I've got a rental firm that wants a video surveillance quadcopter for its hire fleet. Site guards and roof inspectors take one out for a day, most have had an hour's training, and the units come back knocked about. We'd build 100 a year and I want each under €2,500 without the cameras. It carries their standard pair, 0.1 kg together: a Full HD camera 38 mm square and 45 mm long, and a small thermal module. It records in Full HD and sends both pictures down live. The view has to stay level up to 40° of bank, turn 80° to each side, and go from straight down to 20° above level.

Their chargers are for 22.2 V packs. I want 21 minutes of hover on one pack, so budget 345 W, and 18 N of pull from each rotor flat out for climbing away from trouble. Keep take-off mass under 3.5 kg. It must pack into a space 600 mm square and 220 mm high without taking the propellers off, and stay inside 900 mm each way when running. It'll be set down at 1 m/s, often with 0.5 m/s of sideways drift, and used in light drizzle. The hire desk has to swap packs and bent landing gear without tools, and change a motor without soldering.

The builder is a small precision metalwork shop. Nobody there works with composites, there's money for two small moulds and no more, and the longest plastic part they can get is 330 mm.

The designer's answer:

**Lift, and what it costs in watts**

I start from 3.0 kg, which leaves half a kilogram under the limit. That is 29.4 N, or 7.4 N a rotor. On a 350 mm propeller the ideal hover power is about 41 W. Real blades should need about 0.15 N m at 4,100 rpm, which is 64 W at the shaft. Four of those, motor losses and the electronics come to the 345 W budget. Ideal power goes inversely with diameter, so 250 mm propellers would need about 480 W and land after 15 minutes. Going to 400 mm saves power, but with the shafts 450 mm apart the tips pass 4 mm from the tail in plan. Spreading the shafts to 500 mm cures that and lands exactly on the 900 mm limit. So it is 350 mm on a 450 mm square, 800 mm over the tips.

The energy needed is 345 W × 0.35 h = 121 Wh. A 22.2 V, 6 Ah pack holds 133 Wh and weighs 830 g.

Each rotor is driven directly by a 3510 outrunner of 400 rpm/V, about 0.024 N m/A. Hover needs 0.15 N m against 0.27 N m lasting. Full pull, 18 N at 6,400 rpm, needs 0.38 N m, or 16 A. The speed controllers are limited to 20 A, where the motor gives 0.46 N m. So full pull is available for a climb, not all day. Two 4 × 9 × 4 bearings carry the shaft.

**Two rails and two rungs**

An X of four arms is the usual choice. Each arm would be 318 mm long, and all four would meet where the pack wants to hang. I use a ladder instead: two cross tubes 260 mm apart carry the fuselage, and two side tubes carry the motors. The middle stays open, and a whole side with two motors comes off with four screws.

Carbon tube would save about 100 g of the 250 g in the tubes. I have the mass to spare, the shop doesn't work composites and the price is tight, so the tubes are 6061 aluminium, sawn, slotted and drilled.

Flight loads hardly matter. 18 N at 209 mm from the saddle bends a 22 × 20 mm cross tube to 11 MPa. Landing sets the size. I allow 44 g for 1 m/s, an estimate to be tested. With about 2 kg between the skids, each leg's share of it is some 220 N, 153 mm outside the saddle, which gives about 100 MPa in the plain 22 mm tube and 10 to 20% more at its wire slot and dowel hole. A 16 mm tube would see twice that before counting its wire slots. The inner slots sit in the tube's flank, where vertical bending strains it least.

The side tubes are sized by a connector. A motor must come off without soldering, so its 12 × 5.4 mm three-pole plug has to travel through the tube. With its rounded corners it needs a 12.7 mm hole. A 16 × 14 mm tube with a bush of 12.8 mm bore just passes it. Every wire slot in the tubes and forks is 7.5 mm wide and at least 15 mm long; the one in the motor mount is 7 mm wide.

Forks on the cross tubes take tongues on the side tubes' T-pieces. These joints, the motor mounts and the clamps are milled or turned aluminium, which needs no tooling at 400 of each a year.

**Landing gear that is meant to lose**

Each skid is one bent 8 × 6 mm tube. At 240 MPa a leg yields under 240 × 34.4 / 122 = 68 N sideways at the floor. Up to there it stores about 0.15 J. Half a metre per second of drift carries 0.375 J. Four legs absorb that; two, when one skid touches first, don't. A stiffer skid would pass the blow to the frame, so I let the skid bend and make it quick to change. Drift comes too often for that alone: the skid needs a larger tube, so that two legs take drift and drop without yielding. Its size has to be worked out, as have cradles and cross tubes for the higher side load.

Each leg ends in a cradle under the cross tube, with a hinged cap, a swinging draw bolt and a cam lever. The cam stands 25° past centre. A rubber liner in the cap, squeezed from 1.5 to 1.2 mm, is the spring. Lever up, bolt out, cap back, and the skid drops off. A bonded ring and the fork's face hold each clamp sideways with 0.2 mm to each.

**Folding three blades into a corner**

The blades hinge 21 mm from the shaft and swing about 92° each way. Turn one blade toward the fuselage, fold the other two inward, and all three lie over the frame's corner. The machine then measures about 510 mm square. Each root turns on a 5 mm boss between PTFE washers, with an O-ring for friction, and spin pulls it straight.

At 1,200 blades a year, in two hands, this is where the two moulds go. They are glass-filled nylon. The hubs are 7075, milled, with laser-cut caps.

**A slim body around an open bay**

The fuselage is a bent channel of 1.5 mm aluminium, which also cools the four speed controllers on its walls. A top-loaded pack would mean opening a screwed cover, so the pack hangs in a bay open below, on two buckled straps. At 44 g each of the four strap legs carries 90 N; one strap alone would see 180 N a leg, and up to 27 N more from its pad's squeeze, against its 200 N. So one isn't shown to hold the pack, and both must be buckled. The pack's centre is 38.5 mm behind the middle and the gimbal 82 mm ahead, so they roughly balance.

The battery well, nose, tail and cover are printed nylon, because the moulds are spent. Cover and tail in one piece would be 343 mm long. I part them under the satellite aerial, which leaves a 309 mm cover.

**Holding the picture still**

Three equal hollow-shaft motors drive pan, roll and tilt directly. Each gives 0.055 N m lasting and 0.09 N m peak. Reaching 90°/s in 0.1 s takes about 8 N mm on pan and 2 N mm on tilt, with roll between them. A millimetre of imbalance adds 1 to 3 N mm on roll or tilt. Geared servos would add backlash that shows in the picture. The arms are 2 mm sheet, laser-cut and bent, and each motor turns on two 8 × 12 × 3.5 bearings.

The looms run through the 6.5 mm shafts, whose bore passes their 5 × 2.8 mm plugs end on. Pins stop every axis before the looms wind up. Four silicone dampers carry the gimbal, and two posts with washers catch it if they tear. The roll motor's cap is only 7 mm high, so the pack can drop past it at any pan angle. The thermal camera's housing reaches 59 mm from the pan axis, though, and the pack's front is only 50 mm away, so the gimbal has to stay within about 60° of straight ahead while a pack is changed.

**Putting it together**

Nuts, posts and saddles go into the channel first, then the cross tubes with their wires drawn through, then skids and side assemblies. The power board comes up through the empty bay with its battery socket already soldered on. The well, nose and tail follow. The gimbal is built on the bench, held by three screws and plugged into one socket in the floor. The cover and propellers go on last.

**Against the brief**

- Packed size: met, about 510 mm square and 194 mm high. Running: met, 800 mm.
- Mass: 3.0 kg is an estimate, half a kilogram under the 3.5 kg limit. The parts and their wiring have to be added up to show it.
- Hover: 21 minutes at 345 W and 22.2 V is to be tested. It uses 91% of a new pack, so a worn one will fall short. So that it never drops on anyone, the autopilot has to be set to warn and then land it on low pack voltage. After 21 minutes a new pack has 133 − 121 = 12 Wh left, about 2 minutes, so the level has to be tested with a new pack for the full hover and with a worn one for a safe descent.
- Pull: 18 N a rotor takes 0.38 N m, within the 0.46 N m at the current limit, but for short climbs only, as it exceeds the motor's lasting torque of 0.27 N m. How long the windings stand it needs a timed run before release.
- View: each range is met alone, with 45° of roll, 90° of pan each way, 90° down and 30° up. Together they fall short: with the camera turned to the side, a bank of more than 30° toward that side drops the view below level, and a bank away from it loses the view straight down. Near 80° a front skid leg also stands in the picture. The tilt must reach 40 + 20 = 60° up and 90 + 40 = 130° down, with its stops moved and its axis further from the roll arm's looms; clearance to pan arm and pack, and what body and propellers then hide, have to be worked out. A question for the buyer: may the leg stay, since turning the aircraft clears it?
- Pictures: met for the 0.1 kg pair, Full HD recording and both pictures live. The live link is one composite picture, well below Full HD.
- Landing at 1 m/s: to be tested.
- Drift of 0.5 m/s: missed when one skid takes it all; that skid bends. On both skids, together with the 1 m/s drop, to be tested.
- Tool-free pack and skid: met, the pack only with the gimbal facing forward. A front lever turned while its bolt is swung out brushes the whip aerial, so the order matters.
- Motor without soldering: drawn so, but not proven. The plug has only 0.1 mm to spare in the side tube's bush, before tolerances, so that is to be tested, and the bush bored wider if the plug sticks.
- Drizzle: to be tested. The tube notches are sealed and the video and gimbal boards varnished, but the power board, speed controllers, autopilot, modem and receiver rely on the body keeping water out.
- Hire use: to be tested, by people with an hour's training and with a folded machine that takes the knocks of a hire.
- Shop limits: met, two moulds and a 309 mm longest plastic part.
- €2,500: not costed. Aluminium tube, printed body parts and bought motors and electronics serve it, but parts and shop hours must be priced at 100 a year before release.

**Still open**

- Landing voltage: its test holds up release.
- Full pull: its timed run holds up release.
- Cost: its pricing holds up release.

The model that follows has neither of these changes yet:

- Larger skid tube: holds up release.
- More tilt, up and down: holds up release; the question about the leg doesn't.

design.py (build123d, millimetres) builds the pieces and their assembly, and ends with product, the parts list, where each made piece names the folder of its shop programs. Its other words: bodies: what moves as one, the first standing still; joins: how the copies of a body hold; joints: a tree, each at 0 in the pose drawn; after: joints that move first; holds_by: the pair that keeps a setting, or hand, or load; lifted: off the floor for this move; stops: copies that meet at the end of a range; cables: drawn only; order: each copy with the way it comes from, and how far; show: about six seconds of the product at work; comes_out: pulls right out; in_place: wound, tied or threaded where it sits; yearly: how many are made in a year; spec: the ratings, loads, sizes and flows of such a product; drives: what moves each axis; tools: tool points with their payload; balances: it walks, flies, swims or balances. Part 1 of 4:

FILE: design.py
"""Video surveillance quadcopter: a ladder frame of four tubes, a slim fuselage, four folding propellers and a three-axis gimbal. The nose points to -y."""
import functools
import math

from build123d import *


UP = (Align.CENTER, Align.CENTER, Align.MIN)
DOWN = (Align.CENTER, Align.CENTER, Align.MAX)
SIDES = (-1, 1)
LEAD_IN = 0.5
CLEAR_M2, CLEAR_M25, CLEAR_M3 = 2.4, 2.9, 3.4
FINE_LEAD_IN, PRESS_HOLE, SMA_HOLE = 0.3, 4.2, 6.5  # PRESS_HOLE takes self-clinching M3 nuts and posts
PILOT, CLEAR_TAPPING = 1.7, 2.5  # for tapping screws 2.2
PIN_D = 2  # spring pins
DOWEL_D, DOWEL_L, DOWEL_SEAT, DOWEL_PLAY, DOWEL_PROUD = 3, 6, 2.98, 3.1, 2
BOND_GAP = 0.1
CLAMP_GAP = 0.5  # each half of a split clamp ends so far from the tube's axis

# Frame
FRAME_Z = 147
CROSS_Y, CROSS_D, CROSS_END = 130, 22, 190
SIDE_X, SIDE_D = 225, 16
TUBE_WALL = 1
MOTOR_Y, TUBE_PAST_MOTOR = 225, 6
WIRE_HOLE, GROMMET_WALL, GROMMET_LIP = 7.5, 0.7, 0.8
CROSS_SLOT, SIDE_SLOT = 15, 20  # the phase wires pass the tubes' walls in slots, which let their MR30 through
WIRE_IN_X, WIRE_OUT_X, WIRE_UNDER_Y = 25.2, 182, 158  # the inner slot lies in the cross tube's flank, where bending strains it least
END_BORE, END_DEPTH, END_FLANGE = 12.8, 4, 15.6  # a bush lines each mouth of a side tube
PHASE_R, PHASE_PITCH = 1.2, 3.5  # three wires in their bundle, and the poles of their connector
PHASE_W, PHASE_T, PHASE_SOCKET_L, PHASE_PLUG_L, PHASE_AT = 12, 5.4, 11, 8, (3, 0, -19.5)  # MR30 under each fork
CLIP_L, CLIP_WALL, CLIP_BARB, CLIP_PLAY, CLIP_SEAT = 13, 1.2, 0.5, 0.2, 3
GRIP_W, GRIP_DEPTH = 3, 0.6  # the finger groove in a connector's flank, by which it is held
FORK_D, FORK_TIP_D, FORK_SOCKET, FORK_FLOOR, FORK_L = 26, 23, 15, 4, 21
FORK_W, FORK_H, FORK_SLOT, FORK_SCREWS, FORK_PIN_X = 16, 20, 10, (8.5, 16), -3
TEE_D, TEE_L, TONGUE_W, TONGUE_T, TEE_BLEND, TEE_COVE, TEE_SHOULDER, TONGUE_HOLE = 20, 32, 14, 9.9, 7.5, 8, 10.3, 3.2
TONGUE_L, CLIP_SCREW_X = SIDE_X - CROSS_END - FORK_FLOOR, sum(FORK_SCREWS) / 2
MOUNT_D, MOUNT_TOP, MOUNT_SEAT, MOUNT_SCREW_X, MOUNT_BORE = 34, 13.5, 10.5, 12, 8
MOUNT_CAP_H, MOUNT_CAP_R, MOUNT_CAP_SEAT, COUNTERBORE = 12, 8, 5, 6.2
LEAD_Y, LEAD_REACH, LEAD_SLOT = 12, 14.5, 7  # a motor's leads and plug drop through its mount into the tube's mouth, well inside the rotor
VENT_W, VENT_PITCH, VENT_DEPTH = 1.5, 3.6, 6

# Skids and their cam locks: a cradle under the cross tube, a hinged cap over it, and a swing bolt with a cam lever
SKID_D, SKID_BEND, SKID_RAKE = 8, 18, 8
CLAMP_D, CLAMP_CAP_D, CLAMP_W, CLAMP_BLEND, EAR_BLEND = 28, 30, 11, 3, 1.6
STOP_RING_D, STOP_RING_W, STOP_RING_PLAY = 26, 4, 0.2  # each clamp sits between a bonded ring and the fork, whose faces locate it and take a drift landing's side load
SKID_X = CROSS_END - FORK_SOCKET - STOP_RING_PLAY - CLAMP_W / 2
LINER_W, LINER_L, LINER_T, LINER_SQUEEZE = 10, 20, 1.5, 0.3  # the cap's rubber liner is the lock's spring: 0.6 at the cam, and 250 N on the tube after the pins' play and the cap's flexing
CAP_BORE = CROSS_D + 2 * (LINER_T - LINER_SQUEEZE)
HINGE_Y, HINGE_Z, HINGE_L, KNUCKLE_R, KNUCKLE_W, KNUCKLE_PLAY = 17, 7, 10, 3.5, 5, 0.1
BOLT_Y, EAR_END, EAR_TOP = -18.5, -22.5, 4.5
CAM_PAD_L, CAM_PAD_T = 6, 0.5  # the cam runs on bronze
SWING_D, SWING_Z, SWING_FLAT, SWING_SLOT, SWING_FLOOR, LUG_R = 6, -5, 2.2, 6, -13.2, 4.5
SOCKET_W, SOCKET_END, SOCKET_DEPTH, SKID_PIN = 11, 25, 12, 4
CAM_R, CAM_THROW, CAM_PAST = 5.5, 1.2, 25  # shut, the cam stands 25 degrees past centre, and must squeeze the liner 0.11 further to open; the draw bolt takes up wear
EAR_FLEX = 0.03  # on top of the liner's squeeze the cam springs the cap's ear down, by more than is drawn
LEVER_L, LEVER_T, LEVER_BOW, LEVER_SLOT, LEVER_BLEND = 27, 2.4, 3.4, 3.4, 1.6
LEVER_WINDOW, WINDOW_W, WINDOW_X, LEVER_TAPER = (-21, -7), 2, 2.2, 3
BARREL_D, BARREL_PLAY = 5, 0.06
CAM_Y, CAM_Z = CAM_THROW * math.sin(math.radians(CAM_PAST)), -CAM_THROW * math.cos(math.radians(CAM_PAST))
BARREL_Z = EAR_TOP + CAM_PAD_T - EAR_FLEX + CAM_R - CAM_Z
LEVER_OPEN, BOLT_OPEN, CAP_OPEN = 183, 39.5, 187.5

# Rotor motors: 3510 outrunner, four M3 on a 25 circle, 4 pilot and two M3 12 apart for the propeller
MOTOR_D, MOTOR_H, MOTOR_BASE, MOTOR_PCD, PROP_SCREW_X, SHAFT_D = 40, 21, 3.5, 25, 6, 4
STATOR_D, STACK, STACK_Z, AIR_GAP, RING_Z, RING_TOP, SLOTS, POLES = 35, 10, 5.2, 0.4, 4.2, 15.7, 12, 14
BEARING_D, BEARING_W, BEARING_Z, BEARING_TUBE = 9, 4, (0.3, 12.5), 12  # 684 ZZ

# Propellers
PROP_R, PIVOT_R, EYE_R, HUB_WAIST = 175, 21, 5.5, 11.5
HUB_PLATE, HUB_GAP, HUB_CAP_T, HUB_CORE, HUB_BORE = 4, 5, 2, 15.3, SHAFT_D + 0.02
HUB_SLOT, HUB_SLOT_W = (10.5, 16.5), 2.5
PIVOT_D, PIVOT_PLAY, ROOT_T, WASHER_T, WASHER_D = 5, 0.1, 3.2, 0.5, 10  # each blade turns on a boss of the hub, between PTFE washers
RING_CORD, RING_GAP = 1, HUB_GAP - ROOT_T - 2 * WASHER_T  # an O-ring under them, squeezed by a fifth, keeps a folded blade in place
THINNEST = 0.85  # the mould fills no thinner wall, so the section keeps this as far as its tapered tail
# span from the pivot, leading edge, trailing edge, pitch angle, thickness, thickness at the tail
BLADE_NECK = [(8, EYE_R, -EYE_R, 0, ROOT_T, ROOT_T), (13, 8.5, -7, 8, ROOT_T, 2), (20, 11, -11.5, 16, 3.1, 1.2), (32, 11, -19, 20, 3, THINNEST)]
BLADE_SPAN = [BLADE_NECK[-1], (70, 9.3, -15, 15, 2.4, THINNEST), (110, 7.3, -10.7, 11, 1.8, THINNEST), (151, 5.3, -6.4, 8, 1.4, THINNEST)]
BLADE_TIP = [BLADE_SPAN[-1], (PROP_R - PIVOT_R, 3.6, -4.6, 8, 1.2, THINNEST)]
# share of the chord, and of the swell there; the round nose lies ahead of the first, the tail behind the last
SECTION = [(0.05, 0.5), (0.1, 0.72), (0.18, 0.91), (0.3, 1), (0.48, 0.86), (0.64, 0.6), (0.8, 0.28), (0.94, 0)]
CAMBER = 0.03
# name, side, end, hand (1 anticlockwise from above), angle of the first arm, fold of each blade
ROTORS = [("front right", -1, -1, 1, 34, (7, -2, -4)), ("front left", 1, -1, -1, 82, (-1, 4, -2)), ("rear right", -1, 1, -1, 31, (-1, 1, -1)), ("rear left", 1, 1, 1, 45, (13, -13, -2))]

# Fuselage; heights count from the channel's underside
BODY_Z, BODY_HALF, BODY_END, RIM = 123, 33, 149, 35.5
SHEET, SHELL, WELL_WALL = 1.5, 1.6, 1.2
TUBE_Z, NOTCH_W = FRAME_Z - BODY_Z, 22.6
SEAL_W, SEAL_T, SEAL_TOP, SEAL_BORE, SEAL_SQUEEZE = 28, 1.5, 13.3, 21.5, 0.3  # a rubber washer shuts each notch: it hugs the tube, and the cover presses on its top
SIDE_SCREWS = [(-83, 16), *[(y, z) for y in (-20, 25, 70) for z in (10, 22)], (100, 16)]
SADDLE_X, SADDLE_W, SADDLE_L, SADDLE_SCREW_Y, SADDLE_WINDOW, SADDLE_WINDOW_AT = 16, 8, 37, 15, 7, (7, -17)
SADDLE_CAP_R, SADDLE_CAP_FOOT, SADDLE_THREAD = 13, 6.5, 9
BAY_HALF, BAY_FRONT, BAY_REAR, WELL_FRONT, DECK_TOP, DECK_EDGE = 24, -33, 110, -87, 40.5, 2.4  # battery bay
DECK_T, BAND_T, BAND_L, BAND_COVE = 1.6, 4, 34, 2  # deck and walls thicken into a band at each strap: 18 MPa in tension at 90 N a strap leg, a landing at 1 m/s
SKIRT, SKIRT_PLAY, MOUTH_EDGE, LEDGE = 2, 0.2, 0.6, 1.7  # the well reaches through the floor, so that pack and straps meet only its rounded mouth
BOSS_D, COVER_BOSS, COVER_BOSS_X, COVER_BOSS_Z = 5.5, 6.4, 28, 27.5
PACK_W, PACK_L, PACK_H, PACK_EDGE, PACK_LEAD_Y, PACK_LEAD_D, PACK_LEAD_SAG = 46, 140, 61, 5, -14, 5, 6  # the bay is open below, so the pack may swell
PAD_W, PAD_L, PAD_T, PAD_SQUEEZED = 36, 30, 2, 1.5  # closed-cell EPDM sponge, 50 kPa at a quarter: 108 N on both pads, which is hand-tight straps
PACK_Y, PACK_Z = (BAY_FRONT + BAY_REAR) / 2, DECK_TOP - BAND_T - PAD_SQUEEZED - PACK_H
STRAP_Y, STRAP_W, STRAP_T, STRAP_PLAY = (2.5, 85), 20, 1.2, 0.5  # two straps round deck and pack; either holds it alone
HOLDER_SCREW, HOLDER_FLANGE, HOLDER_EAR, HOLDER_END, HOLDER_PLAY, NUT_ROOM = (23, -57), 3, 3.5, -9, 0.2, 8
INLET_SLOT, INLET_SLOT_END = 24, -52  # open to the bay: the power board comes up through the bay with its socket soldered on, and slides forward
COVER_HALF, BROW = 33.5, 11
# y, height of the crown over the rim, fullness of the section
COVER_ROWS = [(-BODY_END, 7.5, 2.3), (-130, 12.5, 2.5), (-105, 16, 2.7), (-72, 17.5, 2.8), (-38, 17.3, 2.8), (0, 16.3, 2.8), (35, 14.8, 2.9), (68, 13, 3.2), (97, 11.3, 3.7),
              (124, 10.4, 4.4), (BODY_END, 10.4, 4.6)]
COVER_SCREWS = [(s * 29, y) for s in SIDES for y in (-81, -18, 45, 108)]
BROW_SCREWS = [(s * 17, -152.5) for s in SIDES]
COVER_SEAT, COVER_LIPS = 39, (-102, 92)
# height, half width, reach ahead of the channel, fullness of the plan
CHIN_ROWS = [(0, 30.5, 10.5, 2.3), (2.5, 32.4, 15.2, 2.4), (8, 32.8, 19.4, 2.5), (12, 32.8, 20.7, 2.6)]  # the chin lies back behind a crease
NOSE_ROWS = [(13.5, 33.3, 22.3, 2.6), (18, 33.4, 22.4, 2.6), (24, 33.5, 21, 2.6), (30, 33.5, 17.5, 2.4), (RIM, COVER_HALF, BROW, 2)]
TONGUE_HALF, TONGUE_REACH, TONGUE_TOP, END_SCREWS = 9, 10, 7, (6, 143.5)  # nose and tail reach into the channel
TAIL_LUG, TAB_AT, TAB_W, TAB_T, TAB_H, TAB_PLAY = 7, (28, 146), 5, 2, 3, 0.4  # two tabs of the cover drop into lugs of the tail and hold its top
GPS_D, GPS_H, GPS_Y, GPS_Z, GPS_PAD = 60, 6.5, 147, 46.6, 3
GPS_SCREWS, GPS_LEAD_Y = ((-18, -8), (18, -8)), 141
WHIP_AT, WHIP_SWEEP, WHIP_DROOP, WHIP_L = (35, -157, 22), 10, -1.5, 172  # swept clear of the lock levers
COLLAR_D, COLLAR_T, COLLAR_EDGE, COLLAR_BORE, WHIP_STUD, WHIP_SEAT, WHIP_FLARE = 15, 5, 1, 6.2, 6, 9, 20
DIPOLE_AT = (-102, 11)
DIPOLE_STEM = [(0, 0, 0), (-22, 0, 0), (-68, 52, 0), (-90, 91, 0)]
DIPOLE_ARMS = [(-136, 117, 0), (-96, 138, 21)]
SMA_D = 6.35  # SMA, 1/4-36

# Electronics
STACK_Y, STACK_PITCH, BOARD_Z, BOARD_W, BOARD_L, BOARD_T = -73, 30.5, 6, 46, 66, 1.6
BOARD_TOP = BOARD_Z + BOARD_T
STANDOFF_L, STANDOFF_FLATS, STANDOFF_THREAD, STANDOFF_RELIEF = 15, 5.5, 6, 0.75
SHOULDER_D, SHOULDER_L, SHOULDER_THREAD = 4, 6, 5  # the flight controller floats in silicone grommets on four shoulder screws
RING_T, RING_D, FC_W, FC_HOLE, FC_SOCKET = (SHOULDER_L - BOARD_T) / 2, 8, 40, 6, 4.2
FC_Z = BOARD_TOP + STANDOFF_L + RING_T
FC_TOP = FC_Z + BOARD_T + FC_SOCKET
MAIN_X, MAIN_Y, OUTLET_X, OUTLET_Y, OUTLET_PITCH, OUTLET_H = 4.2, 27, (12, 19), 26.5, 5, 20  # on the board; the outlets are XT30
SMALL_SOCKETS, SMALL_SOCKET_Y = {"flight": 13, "gimbal": -1.5, "video": -15}, -28.5  # JST GH
ESC_L, ESC_W, ESC_T, ESC_Y, ESC_Z, ESC_PAD = 36, 18, 5, (-58, 47), 17.5, 0.5
VTX_L, VTX_W, VTX_T, VTX_RISE = 26, 15, 6, 3.5
MODEM_W, MODEM_H, MODEM_T, MODEM_Y, MODEM_Z = 26, 20, 6, -159, 6
RECEIVER_L, RECEIVER_H, RECEIVER_T, RECEIVER_AT = 16, 11, 4, (21, 158, 8)
INLET_W, INLET_T, INLET_L, INLET_PITCH, INLET_CUP, PLUG_L = 21, 10.5, 17, 11, 5, 16  # XT90, on edge under the power board, far from the compass
INLET_AT = (21, STACK_Y + MAIN_Y, -INLET_W / 2 - HOLDER_PLAY)
BUTTON_Y, BUTTON_D = 171, 12
LOOM_Y, LOOM_W, LOOM_T, LOOM_TOP, LOOM_SHROUD, LOOM_KEY, LOOM_PLUG = -134, 12, 6, 7, 3.5, 5, 7  # the gimbal's socket in the floor
LATCH_W, LATCH_T, LATCH_BARB, LATCH_Z = 4, 0.8, 0.6, -2.3
LOW_Z, DECK_Z = RIM + 2.2, DECK_TOP + STRAP_T + 1.2  # the wires' lines in nose and tail, and over the well's deck
DUCT_X, DUCT_Z, MAIN_D = 28.6, 4.9, 3.6  # the phase wires lie on the ducts' floors, under all bosses of the well
TIES, TIE_W, TIE_T = {"Front": (16.5, -24), "Rear": (9, 58)}, 2.5, 1  # half width and place of the cable ties
EYE_W, EYE_L, EYE_GAP, EYE_TOP = 2, 7, 1.2, DECK_Z + 1.1  # they pass through eyes on top of the deck, and nothing stands proud under it

# Gimbal: three 2804 hollow-shaft motors, four M2.5 on a 19 circle at each face
GIMBAL_Y, GIMBAL_Z, TILT_AHEAD, PAN_X = -82, 52, 16, 4  # roll and tilt axes pass through the centres of mass; the pan axis stands PAN_X beside the roll axis
PAN_POSE, ROLL_POSE = -30, 5
ARM_T, ARM_W, ARM_CORNER, ARM_BORE, ARM_LOOM = 2, 28, 6, 8, 8
BUSH_FLANGE, LOOM_BUSH = 0.8, (ARM_BORE, 6.6, 10.5)  # hole, bore and flange; the looms' plugs, 5 x 2.8, pass end on
GIMBAL_D, GIMBAL_H, GIMBAL_BORE, GIMBAL_PCD, GIMBAL_SHAFT = 35, 16, 6.5, 19, 8
DAMPER_X, DAMPER_Y, DAMPER_GAP, DAMPER_NECK, DAMPER_HEAD, DAMPER_ROOM = 22, 15, 9, 6, 1.4, 9
PLATE_W, PLATE_L, PLATE_TONGUE = 58, 42, 39
HANGER_SCREWS, HANGER_EDGE, HANGER_WINDOW = ((-18, -25.5), (18, -25.5), (0, 24.5)), 4, 26  # the dampers' upper plate, by which the finished gimbal is screwed under the floor
KEEPER_X, KEEPER_L, KEEPER_PLAY, KEEPER_WASHER = 23, 16, 1.5, (9, 3.2, 0.8)  # two posts pass freely through the plate and catch it if a damper lets go
STOP_R, STOP_L = 22, (14, 10)  # two pins end the unpowered pan at 169 degrees each way and spare the looms
STOP_PIN_L, ROLL_STOP_R, ROLL_TAIL = 20, 23.5, 24  # a pin under the roll motor meets the roll arm at 47 degrees each way
TILT_STOP, TAB_EDGE, TAB_DROP, TAB_TIP = (21.3, 5.5), 2.3, 25, 4  # a pin behind the tilt motor meets the cradle's edge at 32 degrees up and its tab at 93 down
PLATE_Z = BODY_Z - DAMPER_GAP - 2 * ARM_T
PAN_DROP = PLATE_Z - GIMBAL_H - GIMBAL_Z
ROLL_BACK, TILT_OUT = 35, 32  # the faces on which the roll and tilt motors stand
CAP_H, ROLL_CAP_H, CAP_WALL, CAP_SEAT, CAP_MOUTH = 12, 7, 1.4, 5, 14  # the roll motor's cap is low, so that the pack drops past it
CAMERA_W, CAMERA_L, CAMERA_X, CAMERA_Y, CAMERA_Z, LENS_D, LENS_REACH = 38, 24, -9, 7, -2, 37.5, 33
CAMERA_SCREWS, CAMERA_SOCKET = ((-8.5, -9), (8.5, -9)), (10, 8)  # on the camera's top, and in its back
CRADLE_LEFT, CRADLE_RIGHT, CRADLE_W, CRADLE_Y, CRADLE_DROP = CAMERA_X - CAMERA_W / 2 - 0.5, TILT_OUT - GIMBAL_H - ARM_T, 24, 1, 16
THERMAL_W, THERMAL_L, THERMAL_CORE, THERMAL_Y, THERMAL_RISE, THERMAL_FOOT, THERMAL_SCREWS = 17, 22, 14, 4, 2, 3, ((-3.5, -12), (3.5, -12))
THERMAL_X = CRADLE_LEFT - ARM_T - THERMAL_FOOT - THERMAL_W / 2
SENSOR_AT, SENSOR_SIZE, MIXER_X, MIXER_SIZE = (10, -5), (12, 10, 3), -6, (20, 22, 4)  # both on the camera's back, under a cover
CONTROLLER_SIZE, CONTROLLER_Y = (26, 17, 5), -23.5  # in a case on the plate
CASE_WALL, CASE_PLAY, CASE_SCREWS = 1.2, 0.3, ((-11, -35.5), (11, -35.5))
CASE_W = CONTROLLER_SIZE[0] + 2 * (CASE_PLAY + CASE_WALL)
CASE_MOUTHS = [(0, -1, 5.5), (0, 1, 4.5), (8, 1, 2.5)]  # x, end and width of the notches for its leads
BACK_W, BACK_H, BACK_EDGE, BACK_EAR, BACK_SCREWS = 35, 25, 3, 2, ((MIXER_X, -15.2), (MIXER_X, 15.2))  # the camera's back cover
BACK_MOUTHS, BACK_MOUTH_H = [(1, 1, 7), (-1, 4, 2.5)], 3.6  # side, height and width of its notches


def on_diagonals(pcd):
    return [(i * pcd / math.sqrt(8), k * pcd / math.sqrt(8)) for i, k in ((1, 1), (-1, -1), (-1, 1), (1, -1))]


def rims(part, radius):
    return part.edges().filter_by(GeomType.CIRCLE).filter_by(lambda edge: abs(edge.radius - radius) < 1e-3)


def toward(at, way):
    return Location(Plane(at, z_dir=way))


MOTOR_HOLES, GIMBAL_HOLES = on_diagonals(MOTOR_PCD), on_diagonals(GIMBAL_PCD)
STACK_HOLES = [(i * STACK_PITCH / 2, k * STACK_PITCH / 2) for i in SIDES for k in SIDES]
DAMPERS = [(i * DAMPER_X, k * DAMPER_Y) for i in SIDES for k in SIDES]
KEEPERS = [(s * KEEPER_X, 0) for s in SIDES]
SADDLE_HOLES = [(s * SADDLE_X, e * CROSS_Y + k * SADDLE_SCREW_Y) for e in SIDES for s in SIDES for k in SIDES]
END_HOLES = [(s * END_SCREWS[0], e * END_SCREWS[1]) for e in SIDES for s in SIDES]
HOLDER_HOLES = [(s * HOLDER_SCREW[0], HOLDER_SCREW[1]) for s in SIDES]
OUTLETS = [(s * x, OUTLET_Y) for s in SIDES for x in OUTLET_X]


# ---------------------------------------------------------------- frame

def make_cross_tube():
    with BuildPart() as tube:
        with BuildSketch(Plane.YZ):
            Circle(CROSS_D / 2)
            Circle(CROSS_D / 2 - TUBE_WALL, mode=Mode.SUBTRACT)
        extrude(amount=CROSS_END, both=True)
        for plane, x in ((Plane.XZ, WIRE_IN_X), (Plane.XY, WIRE_OUT_X)):
            with BuildSketch(plane):
                with Locations(*[(s * x, 0) for s in SIDES]):
                    SlotOverall(CROSS_SLOT, WIRE_HOLE, rotation=90)
            extrude(amount=-CROSS_D, mode=Mode.SUBTRACT)
        for s in SIDES:
            with Locations((s * SADDLE_X, 0, 0)):
                Cylinder(DOWEL_PLAY / 2, CROSS_D, align=DOWN, mode=Mode.SUBTRACT)
            with Locations((s * (CROSS_END + FORK_PIN_X), 0, 0)):
                Cylinder(PIN_D / 2, 2 * CROSS_D, rotation=(90, 0, 0), mode=Mode.SUBTRACT)
    return tube.part


def make_side_tube():
    with BuildPart() as tube:
        with BuildSketch(Plane.XZ):
            Circle(SIDE_D / 2)
            Circle(SIDE_D / 2 - TUBE_WALL, mode=Mode.SUBTRACT)
        extrude(amount=MOTOR_Y + TUBE_PAST_MOTOR, both=True)
        with BuildSketch():
            with Locations(*[(0, e * WIRE_UNDER_Y) for e in SIDES]):
                SlotOverall(SIDE_SLOT, WIRE_HOLE, rotation=90)
        extrude(amount=-SIDE_D, mode=Mode.SUBTRACT)
        for e in SIDES:
            with Locations((0, e * MOTOR_Y, 0)):
                Cylinder(DOWEL_PLAY / 2, SIDE_D, align=DOWN, mode=Mode.SUBTRACT)
            with Locations((0, e * CROSS_Y, 0)):
                Cylinder(PIN_D / 2, 2 * SIDE_D, mode=Mode.SUBTRACT)
    return tube.part


def make_fork():
    bore = (CROSS_D + BOND_GAP) / 2
    with BuildPart() as fork:
        with BuildSketch():
            Polygon((0, 0), (FORK_L, 0), (FORK_L, FORK_TIP_D / 2), (FORK_FLOOR, FORK_D / 2), (LEAD_IN - FORK_SOCKET, FORK_D / 2), (-FORK_SOCKET, FORK_D / 2 - LEAD_IN),
                    (-FORK_SOCKET, bore + LEAD_IN), (LEAD_IN - FORK_SOCKET, bore), (0, bore), align=None)
        revolve(axis=Axis.X)
        with BuildSketch(Plane.YZ.offset(FORK_FLOOR)):  # leaves the two cheeks
            Circle(FORK_D)
            Rectangle(FORK_W, FORK_H, mode=Mode.SUBTRACT)
            Rectangle(FORK_D, FORK_SLOT)
        extrude(amount=FORK_L, mode=Mode.SUBTRACT)
        with Locations(*[(x, 0, 0) for x in FORK_SCREWS]):
            Cylinder(CLEAR_M3 / 2, FORK_D, align=UP, mode=Mode.SUBTRACT)
            Cylinder(3 / 2, FORK_D, align=DOWN, mode=Mode.SUBTRACT)
        with BuildSketch():
            with Locations((WIRE_OUT_X - CROSS_END, 0)):
                SlotOverall(CROSS_SLOT, WIRE_HOLE, rotation=90)
        extrude(amount=-FORK_D, mode=Mode.SUBTRACT)
        with Locations((CLIP_SCREW_X, 0, 0)):
            Cylinder(2 / 2, FORK_D, align=DOWN, mode=Mode.SUBTRACT)
        with Locations((FORK_PIN_X, 0, 0)):
            Cylinder(PIN_D / 2, 2 * FORK_D, rotation=(90, 0, 0), mode=Mode.SUBTRACT)
    return fork.part


def make_socket_clip():
    """Butts against the fork's shoulder under its lower cheek; the motor's socket snaps in between two jaws, whose ribs take the plug's pull."""
    top, half, seat = -FORK_H / 2, PHASE_W / 2 + CLIP_PLAY, PHASE_AT[2] + PHASE_T / 2
    lip, root, start = seat - PHASE_T - CLIP_PLAY, top - CLIP_SEAT, FORK_FLOOR + CLIP_PLAY
    with BuildPart() as clip:
        with BuildSketch(Plane.YZ.offset(start)):
            Polygon((0, top), (0, seat), (half - CLIP_WALL, seat), (half - CLIP_WALL, root), (half, root), (half, lip), (half - CLIP_PLAY - CLIP_BARB, lip), (half - CLIP_PLAY - CLIP_BARB, lip - 0.4),
                    (half + 0.3, lip - 2), (half + CLIP_WALL, lip - 2), (half + CLIP_WALL, top), align=None)
            mirror(about=Plane.YZ)
        extrude(amount=CLIP_L)
        with Locations(*[(PHASE_AT[0] + PHASE_SOCKET_L / 2, s * half, lip) for s in SIDES]):
            Box(GRIP_W - 2 * CLIP_PLAY, 2 * GRIP_DEPTH, PHASE_T, align=UP)
        with Locations((CLIP_SCREW_X, 0, root)):
            Cylinder(CLEAR_M2 / 2, CLIP_SEAT, align=UP, mode=Mode.SUBTRACT)
            Cylinder(4.4 / 2, FORK_H, align=DOWN, mode=Mode.SUBTRACT)
        with Locations(*[(x, 0, top) for x in FORK_SCREWS]):  # room for the tips of the fork's screws
            Cylinder(CLEAR_M3 / 2, 1, align=DOWN, mode=Mode.SUBTRACT)
    return clip.part


def tee_outline():
    with BuildSketch(Plane.XZ) as outline:
        Circle(TEE_D / 2)
        Rectangle(TONGUE_L, TONGUE_T, align=(Align.MAX, Align.CENTER))
        fillet(outline.vertices().filter_by(lambda v: -TEE_D / 2 < v.X < -1), TEE_BLEND)
        chamfer(outline.vertices().group_by(Axis.X)[0], LEAD_IN)
    return outline.sketch


def make_tee():
    outline = tee_outline()
    with BuildPart() as tee:
        extrude(outline, amount=TEE_L / 2, both=True)
        with BuildSketch():  # the tongue flares into the sleeve
            with Locations(*[(-TEE_SHOULDER - TONGUE_L / 2, e * (TONGUE_W + TEE_L) / 2) for e in SIDES]):
                RectangleRounded(TONGUE_L, TEE_L, TEE_COVE)
        extrude(amount=TEE_D, both=True, mode=Mode.SUBTRACT)
        Cylinder((SIDE_D + BOND_GAP) / 2, TEE_L, rotation=(90, 0, 0), mode=Mode.SUBTRACT)
        chamfer(rims(tee, (SIDE_D + BOND_GAP) / 2), LEAD_IN)
        with Locations(*[(CROSS_END + x - SIDE_X, 0, 0) for x in FORK_SCREWS]):
            Cylinder(TONGUE_HOLE / 2, TEE_D, mode=Mode.SUBTRACT)
        Cylinder(PIN_D / 2, 2 * TEE_D, mode=Mode.SUBTRACT)
    return tee.part


def tube_groove():
    with BuildPart() as groove:
        with BuildSketch():
            with Locations((0, MOUNT_D / 2 - TUBE_PAST_MOTOR)):
                SlotCenterToCenter(MOUNT_D, SIDE_D, rotation=90)
            split(bisect_by=Plane.YZ)
        revolve(axis=Axis.Y)
    return groove.part


VENT_XS = [k * VENT_PITCH for k in (-1, 0, 1)]


def mount_vents():
    """Three slots across the parting of mount and cap, by which air reaches the motor's underside."""
    with BuildPart() as vents:
        with BuildSketch():
            with Locations(*[(x, -LEAD_Y - MOUNT_D / 2) for x in VENT_XS]):
                SlotCenterToCenter(MOUNT_D, VENT_W, rotation=90)
        extrude(amount=CLAMP_GAP + VENT_DEPTH, both=True)
    return vents.part


def make_motor_mount():
    groove, vents = tube_groove(), mount_vents()
    with BuildPart() as mount:
        with Locations((0, 0, CLAMP_GAP)):
            Cylinder(MOUNT_D / 2, MOUNT_TOP - CLAMP_GAP, align=UP)
        add([groove, vents], mode=Mode.SUBTRACT)
        with BuildSketch():
            Circle(MOUNT_BORE / 2)
            with Locations((0, -LEAD_REACH / 2)):
                SlotOverall(LEAD_REACH, LEAD_SLOT, rotation=90)
        extrude(amount=MOUNT_TOP, mode=Mode.SUBTRACT)
        with Locations(*MOTOR_HOLES):
            Cylinder(CLEAR_M3 / 2, MOUNT_TOP, align=UP, mode=Mode.SUBTRACT)
            Cylinder(COUNTERBORE / 2, MOUNT_SEAT, align=UP, mode=Mode.SUBTRACT)
        with Locations(*[(s * MOUNT_SCREW_X, 0) for s in SIDES]):
            Cylinder(3 / 2, MOUNT_TOP, align=UP, mode=Mode.SUBTRACT)
    return mount.part


def make_mount_cap():
    groove, vents = tube_groove(), mount_vents()
    with BuildPart() as cap:
        with Locations((0, 0, -CLAMP_GAP)):
            Cylinder(MOUNT_D / 2, MOUNT_CAP_H - CLAMP_GAP, align=DOWN)
        fillet(cap.edges().sort_by(Axis.Z)[0], MOUNT_CAP_R)
        add([groove, vents], mode=Mode.SUBTRACT)
        Cylinder(DOWEL_SEAT / 2, MOUNT_CAP_H, align=DOWN, mode=Mode.SUBTRACT)
        with Locations(*[(s * MOUNT_SCREW_X, 0, -MOUNT_CAP_SEAT) for s in SIDES]):
            Cylinder(CLEAR_M3 / 2, MOUNT_CAP_H, align=UP, mode=Mode.SUBTRACT)
            Cylinder(COUNTERBORE / 2, MOUNT_CAP_H, align=DOWN, mode=Mode.SUBTRACT)
    return cap.part


def skid_corners():
    """Top of the front leg, the two corners on the floor and top of the rear leg, as (y, z)."""
    rake, inside = math.radians(SKID_RAKE), SOCKET_END - SOCKET_DEPTH
    return [(inside * math.sin(rake) - CROSS_Y, FRAME_Z - inside * math.cos(rake)), ((FRAME_Z - SKID_D / 2) * math.tan(rake) - CROSS_Y, SKID_D / 2), (CROSS_Y, SKID_D / 2), (CROSS_Y, FRAME_Z - inside)]


def make_skid():
    with BuildPart() as skid:
        with BuildLine(Plane.YZ) as path:
            FilletPolyline(*skid_corners(), radius=SKID_BEND)
        line = path.wire()
        with BuildSketch(Plane(line @ 0, z_dir=line % 0)):
            Circle(SKID_D / 2)
            Circle(SKID_D / 2 - TUBE_WALL, mode=Mode.SUBTRACT)
        sweep(path=line)
        with Locations(line @ 0 + (line % 0) * SKID_PIN, line @ 1 - (line % 1) * SKID_PIN):
            Cylinder(PIN_D / 2, 2 * SKID_D, rotation=(0, 90, 0), mode=Mode.SUBTRACT)
    return skid.part


CLAMP_MOUTH = math.sqrt((CROSS_D / 2) ** 2 - CLAMP_GAP ** 2)  # from here the hinge post leans away, so that the tube lifts out


def clamp_outline():
    with BuildSketch(Plane.YZ) as outline:
        Circle(CLAMP_D / 2)
        with Locations((0, -CLAMP_GAP)):
            Rectangle(CLAMP_D, CLAMP_D, align=(Align.CENTER, Align.MIN), mode=Mode.SUBTRACT)
        Rectangle(SOCKET_W, SOCKET_END, align=(Align.CENTER, Align.MAX))
        with Locations((BOLT_Y / 2, SWING_Z)):
            SlotCenterToCenter(-BOLT_Y, 2 * LUG_R)
        with Locations((HINGE_Y, HINGE_Z)):
            Circle(KNUCKLE_R)
        Polygon((HINGE_Y - KNUCKLE_R, HINGE_Z), (CLAMP_MOUTH, -CLAMP_GAP), (0, -CLAMP_GAP), (0, SWING_Z - LUG_R), (CLAMP_D / 2 - LUG_R, SWING_Z - LUG_R), (HINGE_Y + KNUCKLE_R, -CLAMP_GAP),
                (HINGE_Y + KNUCKLE_R, HINGE_Z), align=None)
        Circle(CROSS_D / 2, mode=Mode.SUBTRACT)
        fillet(outline.vertices().filter_by(lambda v: abs(math.hypot(v.X, v.Y) - CLAMP_D / 2) < 1e-3 and v.Y < SWING_Z), CLAMP_BLEND)
    return outline.sketch


def make_skid_clamp():
    outline = clamp_outline()
    with BuildPart() as clamp:
        extrude(outline, amount=CLAMP_W / 2, both=True)
        with Locations((0, HINGE_Y, HINGE_Z)):
            Cylinder(DOWEL_SEAT / 2, CLAMP_W, rotation=(0, 90, 0), mode=Mode.SUBTRACT)
            Box(KNUCKLE_W + 2 * KNUCKLE_PLAY, 4 * KNUCKLE_R, 2 * KNUCKLE_R + 2 * LEAD_IN, mode=Mode.SUBTRACT)
        with Locations((0, BOLT_Y, SWING_Z)):
            Cylinder(SWING_D / 2, CLAMP_W, rotation=(0, 90, 0), mode=Mode.SUBTRACT)
        with BuildSketch():  # the bolt's head meets this slot's floor when it has swung clear
            with Locations((0, SWING_FLOOR)):
                RectangleRounded(SWING_SLOT, CLAMP_D, 1.5, align=(Align.CENTER, Align.MAX))
        extrude(amount=-CLAMP_D, mode=Mode.SUBTRACT)
        with Locations((0, 0, -SOCKET_END)):
            Cylinder((SKID_D + BOND_GAP) / 2, SOCKET_DEPTH, align=UP, mode=Mode.SUBTRACT)
            Cone((SKID_D + BOND_GAP) / 2 + LEAD_IN, (SKID_D + BOND_GAP) / 2, LEAD_IN, align=UP, mode=Mode.SUBTRACT)
        with Locations((0, 0, SOCKET_DEPTH - SOCKET_END - SKID_PIN)):
            Cylinder(PIN_D / 2, CLAMP_W, rotation=(0, 90, 0), mode=Mode.SUBTRACT)
    return clamp.part


CAP_SHOULDER = HINGE_Y - KNUCKLE_R - 1.5  # from here on the cap is a tongue between the cheeks of the hinge post


def clamp_cap_outline():
    with BuildSketch(Plane.YZ) as outline:
        Circle(CLAMP_CAP_D / 2)
        with Locations((EAR_END, 0)):
            Rectangle(-EAR_END, EAR_TOP, align=(Align.MIN, Align.MIN))
        with Locations((HINGE_Y, HINGE_Z)):
            Circle(KNUCKLE_R)
            Rectangle(HINGE_Y, 2 * KNUCKLE_R, align=(Align.MAX, Align.CENTER))
        with Locations((0, CLAMP_GAP)):
            Rectangle(2 * CLAMP_D, CLAMP_D, align=(Align.CENTER, Align.MAX), mode=Mode.SUBTRACT)
        with Locations((0, HINGE_Z - KNUCKLE_R)):
            Rectangle(CLAMP_D, CLAMP_D, align=(Align.MIN, Align.MAX), mode=Mode.SUBTRACT)
        Circle(CAP_BORE / 2, mode=Mode.SUBTRACT)
        for s, blend in zip(SIDES, (EAR_BLEND, CLAMP_BLEND)):
            fillet(outline.vertices().filter_by(lambda v: abs(math.hypot(v.X, v.Y) - CLAMP_CAP_D / 2) < 1e-3 and s * v.X > 0), blend)
        fillet(outline.vertices().group_by(Axis.X)[0], 1)
        chamfer(outline.vertices().filter_by(lambda v: v.X > 0 and v.Y < HINGE_Z).sort_by(Axis.X)[0], 2 * LEAD_IN)  # this corner swings clear of the hinge post
    return outline.sketch


def make_clamp_cap():
    outline = clamp_cap_outline()
    with BuildPart() as cap:
        extrude(outline, amount=CLAMP_W / 2, both=True)
        with Locations(*[(s * (KNUCKLE_W + CLAMP_W) / 2, CAP_SHOULDER, 0) for s in SIDES]):
            Box(CLAMP_W, CLAMP_D, CLAMP_D, align=(Align.CENTER, Align.MIN, Align.CENTER), mode=Mode.SUBTRACT)
        with Locations((0, HINGE_Y, HINGE_Z)):
            Cylinder(DOWEL_PLAY / 2, CLAMP_W, rotation=(0, 90, 0), mode=Mode.SUBTRACT)
        with BuildSketch():  # the draw bolt swings into this slot
            with Locations((0, EAR_END)):
                SlotCenterToCenter(2 * (BOLT_Y - EAR_END), CLEAR_M3, rotation=90)
        extrude(amount=CLAMP_D, mode=Mode.SUBTRACT)
    return cap.part


def make_clamp_liner():
    """A strip stuck into the crown of the cap, at its free thickness."""
    arc = math.degrees(2 * LINER_L / CAP_BORE)
    with BuildPart() as liner:
        with BuildSketch(Plane.XZ.rotated((arc / 2, 0, 0))):
            with Locations((0, CAP_BORE / 2)):
                Rectangle(LINER_W, LINER_T, align=(Align.CENTER, Align.MAX))
        revolve(axis=Axis((0, 0, 0), (-1, 0, 0)), revolution_arc=arc)
    return liner.part


def make_cam_pad():
    with BuildPart() as pad:
        with BuildSketch():
            RectangleRounded(CLAMP_W, CAM_PAD_L, LEAD_IN)
            with Locations((0, -CAM_PAD_L / 2)):
                SlotCenterToCenter(CAM_PAD_L, CLEAR_M3, rotation=90, mode=Mode.SUBTRACT)
        extrude(amount=CAM_PAD_T)
    return pad.part


def make_stop_ring():
    with BuildPart() as ring:
        Cylinder(STOP_RING_D / 2, STOP_RING_W, align=UP)
        Cylinder((CROSS_D + BOND_GAP) / 2, STOP_RING_W, align=UP, mode=Mode.SUBTRACT)
        chamfer(ring.edges().group_by(Axis.Z)[-1], LEAD_IN)
    return ring.part


LEVER_FACE = -LUG_R  # shut, this face of the handle lies on the cradle's lug, and a fingertip hooks behind its end


def lever_outline():
    top, end = (CAM_Y, CAM_Z + CAM_R), LEVER_T / 2 - LEVER_L
    with BuildSketch(Plane.YZ) as outline:
        with BuildLine():
            Polyline(top, (CAM_Y, CAM_Z), (LEVER_FACE, CAM_Z), (LEVER_FACE, end))
            ThreePointArc((LEVER_FACE, end), (LEVER_FACE - LEVER_T / 2, -LEVER_L), (LEVER_FACE - LEVER_T, end))
            brow = CenterArc((CAM_Y, top[1] + LEVER_FACE - LEVER_BOW - CAM_Y), CAM_Y - LEVER_FACE + LEVER_BOW, 90, 90)
            TangentArc(brow @ 1, (LEVER_FACE - LEVER_T, end), tangent=(0, -1))
        make_face()
        with Locations((CAM_Y, CAM_Z)):
            Circle(CAM_R)
        fillet(outline.vertices().filter_by(lambda v: abs(v.X - LEVER_FACE) < 1e-3 and v.Y > -2 * CAM_R), LEVER_BLEND)
    return outline.sketch


def make_lock_lever():
    outline = lever_outline()
    with BuildPart() as lever:
        extrude(outline, amount=CLAMP_W / 2, both=True)
        Cylinder(BARREL_D / 2, CLAMP_W, rotation=(0, 90, 0), mode=Mode.SUBTRACT)
        chamfer(rims(lever, BARREL_D / 2), FINE_LEAD_IN)
        with Locations((0, -LEVER_SLOT / 2, 0)):  # the slot's floor meets the draw bolt when the lever is open
            Box(LEVER_SLOT, 2 * CAM_R, 4 * CAM_R, align=(Align.CENTER, Align.MIN, Align.CENTER), mode=Mode.SUBTRACT)
        with BuildSketch(Plane.XZ):
            with Locations(*[(s * WINDOW_X, sum(LEVER_WINDOW) / 2) for s in SIDES]):
                SlotOverall(LEVER_WINDOW[1] - LEVER_WINDOW[0], WINDOW_W, rotation=90)
            with Locations(*[(s * CLAMP_W / 2, -LEVER_L) for s in SIDES]):
                RegularPolygon(LEVER_TAPER, 4)
        extrude(amount=2 * CAM_R, both=True, mode=Mode.SUBTRACT)
    return lever.part


def make_swing_pin():
    with BuildPart() as pin:
        Cylinder((SWING_D - BARREL_PLAY) / 2, CLAMP_W)
        chamfer(pin.edges().filter_by(GeomType.CIRCLE), FINE_LEAD_IN)
        with Locations((0, -SWING_FLAT, 0)):  # the seat of the draw bolt's head
            Box(SWING_D, SWING_D, SWING_SLOT, align=(Align.CENTER, Align.MAX, Align.CENTER), mode=Mode.SUBTRACT)
        Cylinder(DOWEL_PLAY / 2, 2 * SWING_D, rotation=(90, 0, 0), mode=Mode.SUBTRACT)
    return pin.part


def make_barrel_pin():
    with BuildPart() as pin:
        Cylinder((BARREL_D - BARREL_PLAY) / 2, CLAMP_W)
        chamfer(pin.edges().filter_by(GeomType.CIRCLE), FINE_LEAD_IN)
        Cylinder(3 / 2, 2 * BARREL_D, rotation=(90, 0, 0), mode=Mode.SUBTRACT)
    return pin.part


# ---------------------------------------------------------------- propellers

FLANK_AT = (PIVOT_R ** 2 - (HUB_WAIST - EYE_R) ** 2) / (PIVOT_R - 2 * (HUB_WAIST - EYE_R))  # centre of a hollow flank that touches two eyes
FLANK_R = FLANK_AT - HUB_WAIST
CORE_HALF = FLANK_AT * math.sin(math.radians(60)) - math.sqrt(FLANK_R ** 2 - (FLANK_AT / 2 - HUB_CORE) ** 2)
FOLD = math.degrees(math.atan2(PIVOT_R - HUB_CORE, CORE_HALF) + math.acos(EYE_R / math.hypot(PIVOT_R - HUB_CORE, CORE_HALF)))  # the neck meets the hub's core


def hub_outline():
    eye, flank = Vector(PIVOT_R, 0), Vector(FLANK_AT, 0).rotate(Axis.Z, 60)
    touch = eye + (flank - eye).normalized() * EYE_R
    back = Vector(touch.X, -touch.Y)
    with BuildSketch() as outline:
        with BuildLine():
            for a in (0, 120, 240):
                ThreePointArc(*[p.rotate(Axis.Z, a) for p in (back, Vector(PIVOT_R + EYE_R, 0), touch)])
                ThreePointArc(touch.rotate(Axis.Z, a), Vector(HUB_WAIST, 0).rotate(Axis.Z, a + 60), back.rotate(Axis.Z, a + 120))
        make_face()
    return outline.sketch


def make_hub():
    outline = hub_outline()
    with BuildPart() as hub:
        extrude(outline, amount=HUB_PLATE + HUB_GAP)
        with Locations((0, 0, HUB_PLATE)), PolarLocations(HUB_CORE, 3):
            Box(PIVOT_R, PIVOT_R, HUB_GAP, align=(Align.MIN, Align.CENTER, Align.MIN), mode=Mode.SUBTRACT)
        with PolarLocations(PIVOT_R, 3):  # the cap is screwed down on these bosses, so each is held at both ends
            Cylinder(PIVOT_D / 2, HUB_PLATE + HUB_GAP, align=UP)
        Cylinder(HUB_BORE / 2, 2 * PIVOT_R, mode=Mode.SUBTRACT)
        chamfer(rims(hub, HUB_BORE / 2) + rims(hub, PIVOT_D / 2).group_by(Axis.Z)[-1], FINE_LEAD_IN)
        with Locations(*[(s * PROP_SCREW_X, 0) for s in SIDES]):
            Cylinder(CLEAR_M3 / 2, 2 * PIVOT_R, mode=Mode.SUBTRACT)
        with PolarLocations(PIVOT_R, 3):
            Cylinder(3 / 2, 2 * PIVOT_R, mode=Mode.SUBTRACT)
    return hub.part


def make_hub_cap():
    outline = hub_outline()
    with BuildPart() as cap:
        with BuildSketch():
            add(outline)
            Circle((SHAFT_D + 0.4) / 2, mode=Mode.SUBTRACT)
            with Locations(*[(s * PROP_SCREW_X, 0) for s in SIDES]):
                Circle(CLEAR_M3 / 2, mode=Mode.SUBTRACT)
            with PolarLocations(PIVOT_R, 3):
                Circle(DOWEL_PLAY / 2, mode=Mode.SUBTRACT)
            with PolarLocations(sum(HUB_SLOT) / 2, 3):
                SlotOverall(HUB_SLOT[1] - HUB_SLOT[0], HUB_SLOT_W, mode=Mode.SUBTRACT)
        extrude(amount=HUB_CAP_T)
    return cap.part


def chord_points(row, face):
    """The leading edge, the section's points on the upper face (1), the camber line (0) or the lower face (-1), and the trailing edge."""
    span, lead, trail, pitch, thick, edge = row
    (first, _), (last, _), blunt = SECTION[0], SECTION[-1], (edge / ROOT_T) ** 2  # the section is square at the root
    stations = [(f + blunt * ((f - first) / (last - first) - f), least + (thick - least) * swell) for f, swell in SECTION for least in [edge * max(blunt, f / last)]]
    points = []
    for f, high in [(0, 0), *stations, (1, 0)]:
        y, camber = lead + (trail - lead) * f, CAMBER * (lead - trail) * 4 * f * (1 - f) * (1 - blunt)
        points.append(Vector(span, y, y * math.tan(math.radians(pitch)) + camber + face * high / 2))
    return points


def aerofoil(row):
    (nose, *upper, tail), (_, *lower, _) = chord_points(row, 1), chord_points(row, -1)
    back, belly, ends = Edge.make_spline(upper), Edge.make_spline(lower), []
    for at, tip in enumerate((nose, tail)):
        reach = 4 / 3 * (tip - back @ at).Y
        beyond = [face @ at + (face % at) * reach / (face % at).Y for face in (belly, back)]
        ends.append(Edge.make_bezier(belly @ at, *beyond, back @ at) if abs(reach) > 1e-6 else Edge.make_line(belly @ at, back @ at))
    return Face(Wire([back, ends[1], belly, ends[0]]))


@functools.cache
def make_blade_ccw():
    with BuildPart() as blade:
        with BuildSketch():
            Circle(EYE_R)
            Rectangle(BLADE_NECK[0][0], 2 * EYE_R, align=(Align.MIN, Align.CENTER))
            Circle((PIVOT_D + 2 * PIVOT_PLAY) / 2, mode=Mode.SUBTRACT)
        extrude(amount=ROOT_T / 2, both=True)
        for rows in (BLADE_NECK, BLADE_SPAN, BLADE_TIP):
            loft([aerofoil(row) for row in rows])
    return blade.part


def make_blade_cw():
    other = make_blade_ccw()
    with BuildPart() as blade:
        add(other)
        mirror(about=Plane.XZ, mode=Mode.REPLACE)
    return blade.part


# ---------------------------------------------------------------- fuselage

def make_body_channel():
    with BuildPart() as channel:
        with BuildSketch(Plane.XZ) as section:
            Rectangle(2 * BODY_HALF, RIM, align=(Align.CENTER, Align.MIN))
            fillet(section.vertices().group_by(Axis.Y)[0], 2 * SHEET)
            with Locations((0, SHEET)):
                RectangleRounded(2 * (BODY_HALF - SHEET), 2 * RIM, SHEET, align=(Align.CENTER, Align.MIN), mode=Mode.SUBTRACT)
        extrude(amount=BODY_END, both=True)
        with BuildSketch(Plane.YZ):
            with Locations(*[(e * CROSS_Y, TUBE_Z + RIM / 2) for e in SIDES]):
                SlotCenterToCenter(RIM, NOTCH_W, rotation=90)
            with Locations(*SIDE_SCREWS):
                Circle(CLEAR_TAPPING / 2)
        extrude(amount=BODY_HALF, both=True, mode=Mode.SUBTRACT)
        with Locations(toward((0, *DIPOLE_AT), (-1, 0, 0))):
            Cylinder(SMA_HOLE / 2, BODY_HALF, align=UP, mode=Mode.SUBTRACT)
        with BuildSketch():  # the floor's openings
            with Locations((0, PACK_Y)):
                RectangleRounded(2 * (SKIRT_HALF + SKIRT_PLAY), WELL_L + 2 * SKIRT_PLAY, WELL_WALL + SKIRT_PLAY)
            with Locations((0, INLET_SLOT_END)):
                RectangleRounded(INLET_SLOT, PACK_L, 2, align=(Align.CENTER, Align.MIN))
            with Locations((0, LOOM_Y)):
                Rectangle(LOOM_W + 2 * BOND_GAP, LOOM_T + 2 * BOND_GAP)
            for spots, d in FLOOR_HOLES + FLOOR_DRILLED:
                with Locations(*spots):
                    Circle(d / 2)
        extrude(amount=SHEET, mode=Mode.SUBTRACT)
    return channel.part


STRAP_HALF = PACK_W / 2 + STRAP_T + STRAP_PLAY
SKIRT_HALF, WELL_L = STRAP_HALF + WELL_WALL, BAY_REAR - BAY_FRONT + 2 * WELL_WALL
HANGER_NUTS = [(x, GIMBAL_Y + y) for x, y in HANGER_SCREWS]
FLOOR_HOLES = [(SADDLE_HOLES, CLEAR_M3), (END_HOLES, CLEAR_TAPPING), ([(x, GIMBAL_Y + y) for x, y in DAMPERS], DAMPER_ROOM)]
FLOOR_DRILLED = [([*HOLDER_HOLES, *HANGER_NUTS, *[(x, STACK_Y + y) for x, y in STACK_HOLES]], PRESS_HOLE)]


def make_tube_seal():
    with BuildPart() as seal:
        with BuildSketch():
            Circle(SEAL_W / 2)
            with Locations((0, SEAL_TOP)):
                Rectangle(SEAL_W, SEAL_TOP, align=(Align.CENTER, Align.MAX))
                Rectangle(SEAL_W, SEAL_TOP, align=(Align.CENTER, Align.MIN), mode=Mode.SUBTRACT)
            Circle(SEAL_BORE / 2, mode=Mode.SUBTRACT)
        extrude(amount=SEAL_T)
    return seal.part


def saddle_outline():
    with BuildSketch(Plane.YZ) as outline:
        with Locations((0, -CLAMP_GAP)):
            Rectangle(SADDLE_L, TUBE_Z - SHEET - CLAMP_GAP, align=(Align.CENTER, Align.MAX))
        Circle(CROSS_D / 2, mode=Mode.SUBTRACT)
        chamfer(outline.vertices().group_by(Axis.Y)[-1], LEAD_IN)
    return outline.sketch

def make_tube_saddle():
    outline = saddle_outline()
    with BuildPart() as saddle:
        extrude(outline, amount=SADDLE_W / 2, both=True)
        with Locations(*[(0, k * SADDLE_WINDOW_AT[0], SADDLE_WINDOW_AT[1]) for k in SIDES]):
            Cylinder(SADDLE_WINDOW / 2, SADDLE_W, rotation=(0, 90, 0), mode=Mode.SUBTRACT)
        with Locations(*[toward((0, k * SADDLE_SCREW_Y, z), (0, 0, way)) for k in SIDES for z, way in ((-CLAMP_GAP, -1), (SHEET - TUBE_Z, 1))]):  # tapped from both ends
            Cylinder(2.5 / 2, TUBE_Z, align=UP, mode=Mode.SUBTRACT)
            Cylinder(3 / 2, SADDLE_THREAD, align=UP, mode=Mode.SUBTRACT)
        Cylinder(DOWEL_SEAT / 2, TUBE_Z, align=DOWN, mode=Mode.SUBTRACT)
    return saddle.part


def saddle_cap_outline():
    with BuildSketch(Plane.YZ) as outline:
        Circle(SADDLE_CAP_R)
        Rectangle(SADDLE_L, 2 * SADDLE_CAP_FOOT)
        fillet(outline.vertices().filter_by(lambda v: v.Y > 1 and abs(v.X) < SADDLE_CAP_R), 1.6)
        Circle(CROSS_D / 2, mode=Mode.SUBTRACT)
        with Locations((0, CLAMP_GAP)):
            Rectangle(SADDLE_L, SADDLE_L, align=(Align.CENTER, Align.MAX), mode=Mode.SUBTRACT)
        chamfer(outline.vertices().group_by(Axis.Y)[0], LEAD_IN)
    return outline.sketch


def make_saddle_cap():
    outline = saddle_cap_outline()
    with BuildPart() as cap:
        extrude(outline, amount=SADDLE_W / 2, both=True)
        with Locations(*[(0, k * SADDLE_SCREW_Y) for k in SIDES]):
            Cylinder(CLEAR_M3 / 2, SADDLE_CAP_R, align=UP, mode=Mode.SUBTRACT)
    return cap.part


def make_battery_well():
    """Lines the battery bay and the floor's opening, carries the straps and the wires on its deck and takes the side and cover screws; the ducts beside it hold the speed controllers."""
    skin, wall, slot, way = BAY_HALF + WELL_WALL, BODY_HALF - SHEET, STRAP_HALF - PACK_W / 2, STRAP_W / 2 + STRAP_PLAY
    top = (Align.CENTER, Align.MAX)
    with BuildPart() as well:
        for half, ys, length in ((skin, [PACK_Y], WELL_L), (SKIRT_HALF, STRAP_Y, BAND_L)):
            with BuildSketch(*[Plane.XZ.offset(-y) for y in ys]) as section:
                with Locations((0, DECK_TOP)):
                    Rectangle(2 * half, DECK_TOP - SHEET, align=top)
                fillet(section.vertices().group_by(Axis.Y)[-1], DECK_EDGE)
            extrude(amount=length / 2, both=True)
        with BuildSketch(Plane.XY.offset(SHEET)):
            with Locations((0, PACK_Y)):
                RectangleRounded(2 * SKIRT_HALF, WELL_L, WELL_WALL)
        extrude(amount=-SHEET - SKIRT)
        with Locations(*[(0, y, SHEET) for y in STRAP_Y]):  # the bands stand on the floor by ledges
            Box(2 * (SKIRT_HALF + LEDGE), BAND_L, WELL_WALL, align=UP)
        with BuildSketch(Plane.XZ.offset(-PACK_Y)):
            with Locations((0, DECK_TOP - DECK_T)):
                RectangleRounded(2 * BAY_HALF, 2 * DECK_TOP, DECK_T, align=top)
        extrude(amount=(BAY_REAR - BAY_FRONT) / 2, both=True, mode=Mode.SUBTRACT)
        with BuildSketch(*[Plane.XZ.offset(-y) for y in STRAP_Y]):
            with Locations((0, DECK_TOP - DECK_T / 2)):
                Rectangle(2 * BAY_HALF, BAND_T + BAND_COVE, align=top)
            with Locations((0, DECK_TOP - BAND_T)):
                RectangleRounded(2 * BAY_HALF, DECK_TOP, BAND_COVE, align=top, mode=Mode.SUBTRACT)
        extrude(amount=BAND_L / 2, both=True)
        with BuildSketch(*[Plane.XZ.offset(-y) for y in STRAP_Y]):  # each strap bends over a rounded edge, and runs down a groove with round ends
            Rectangle(2 * STRAP_HALF, 2 * (DECK_TOP + STRAP_T))
            RectangleRounded(PACK_W, 2 * DECK_TOP, WELL_WALL, mode=Mode.SUBTRACT)
        extrude(amount=way, both=True, mode=Mode.SUBTRACT)
        with Locations(*[(s * (STRAP_HALF - slot / 2), y + e * way) for s in SIDES for y in STRAP_Y for e in SIDES]):
            Cylinder(slot / 2, 3 * DECK_TOP, mode=Mode.SUBTRACT)
        with Locations(*[(s * (skin - WELL_WALL / 2), WELL_FRONT, SHEET) for s in SIDES]):
            Box(WELL_WALL, BAY_FRONT - WELL_FRONT, RIM - SHEET, align=(Align.CENTER, Align.MIN, Align.MIN))
        with Locations(*[(x, y, SHEET) for x, y in HOLDER_HOLES]):
            Box(NUT_ROOM, NUT_ROOM, NUT_ROOM / 2, mode=Mode.SUBTRACT)
        fillet(well.faces().sort_by(Axis.Z)[0].inner_wires()[0].edges(), MOUTH_EDGE)
        for half, y in TIES.values():
            with Locations(*[(s * (half - EYE_W / 2), y, DECK_TOP) for s in SIDES]):
                Box(EYE_W, EYE_L, EYE_TOP - DECK_TOP, align=UP)
                Box(EYE_W, TIE_W + 1, EYE_GAP, align=UP, mode=Mode.SUBTRACT)
        with Locations(*[toward((s * wall, y, z), (s, 0, 0)) for s in SIDES for y, z in SIDE_SCREWS]):
            Cylinder(BOSS_D / 2, wall - skin, align=DOWN)
            Cylinder(PILOT / 2, wall - skin, align=DOWN, mode=Mode.SUBTRACT)
        with Locations(*[(math.copysign(COVER_BOSS_X, x), y, COVER_BOSS_Z) for x, y in COVER_SCREWS]):
            Box(COVER_BOSS, COVER_BOSS, RIM - COVER_BOSS_Z, align=UP)
        with Locations(*[(x, y, RIM) for x, y in COVER_SCREWS]):
            Cylinder(PILOT / 2, RIM - COVER_BOSS_Z, align=DOWN, mode=Mode.SUBTRACT)
    return well.part


def make_battery_pad():
    with BuildPart() as pad:
        with BuildSketch():
            RectangleRounded(PAD_W, PAD_L, 4)
        extrude(amount=PAD_T)
    return pad.part


def make_socket_holder():
    """A trough under the floor: it covers the battery leads and their slot, and holds their socket by two ribs in its finger grooves."""
    x, y, _ = INLET_AT
    half, deep, rear = INLET_T / 2 + HOLDER_PLAY, INLET_W + 2 * HOLDER_PLAY, BAY_FRONT - WELL_WALL - SKIRT_PLAY
    with BuildPart() as holder:
        with BuildSketch():
            with Locations((0, rear)):
                RectangleRounded(2 * (HOLDER_SCREW[0] + HOLDER_EAR), rear - y + half + SHELL, 2, align=(Align.CENTER, Align.MAX))
            with Locations(*[(side, (end + y) / 2) for side, end in HOLDER_HOLES]):
                SlotCenterToCenter(y - HOLDER_SCREW[1], 2 * HOLDER_EAR, rotation=90)
            with Locations(*HOLDER_HOLES):
                Circle(CLEAR_M3 / 2, mode=Mode.SUBTRACT)
        extrude(amount=-HOLDER_FLANGE)
        for wall, mode in ((SHELL, Mode.ADD), (0, Mode.SUBTRACT)):
            with BuildSketch(Plane.XZ.offset(-y)) as side:
                with Locations((x + INLET_L, 0)):
                    Rectangle(x + INLET_L - HOLDER_END + wall, deep + wall, align=(Align.MAX, Align.MAX))
                fillet(side.vertices().group_by(Axis.Y)[0].sort_by(Axis.X)[0], 3 * MAIN_D + wall)
            extrude(amount=half + wall, both=True, mode=mode)
        with Locations(*[(x + INLET_L / 2, y + s * half, -deep) for s in SIDES]):
            Box(GRIP_W - 2 * HOLDER_PLAY, 2 * GRIP_DEPTH, deep - 2 * LEAD_IN, align=UP)
    return holder.part


def arch(half, high, n, share=1.0):
    """A superelliptic arch from (half, 0) over (0, high): n = 2 is an ellipse, more is fuller."""
    count = round(16 * share)
    turns = [k * math.pi / 16 for k in range(count + 1)]
    reach = [(abs(math.cos(t)) ** n + abs(math.sin(t)) ** n) ** (-1 / n) for t in turns]
    points = [Vector(half * r * math.cos(t), high * r * math.sin(t)) for t, r in zip(turns, reach)]
    return Edge.make_spline(points, [Vector(0, high * math.pi), Vector(0, -high * math.pi) if share == 1 else Vector(-half * math.pi, 0)], parameters=[k / 16 for k in range(count + 1)], scale=False)


def arch_face(plane, half, high, n, below=0.0, share=1.0):
    curve = arch(half, high, n, share)
    start, end = curve @ 0, curve @ 1
    corners = [end, Vector(end.X, -below), Vector(start.X, -below), start]
    return plane * Face(Wire([curve, *[Edge.make_line(a, b) for a, b in zip(corners, corners[1:]) if (a - b).length > 1e-6]]))


def across(y):
    return Plane((0, y, RIM), x_dir=(1, 0, 0), z_dir=(0, -1, 0))


def aerial_pad(keep):
    """The seat of the satellite aerial, which cover and tail share."""
    with BuildPart() as pad:
        with Locations((0, GPS_Y, GPS_Z)):
            Cylinder(GPS_D / 2 - 1.5, GPS_PAD, align=DOWN)
        split(bisect_by=across(BODY_END), keep=keep)
    return pad.part
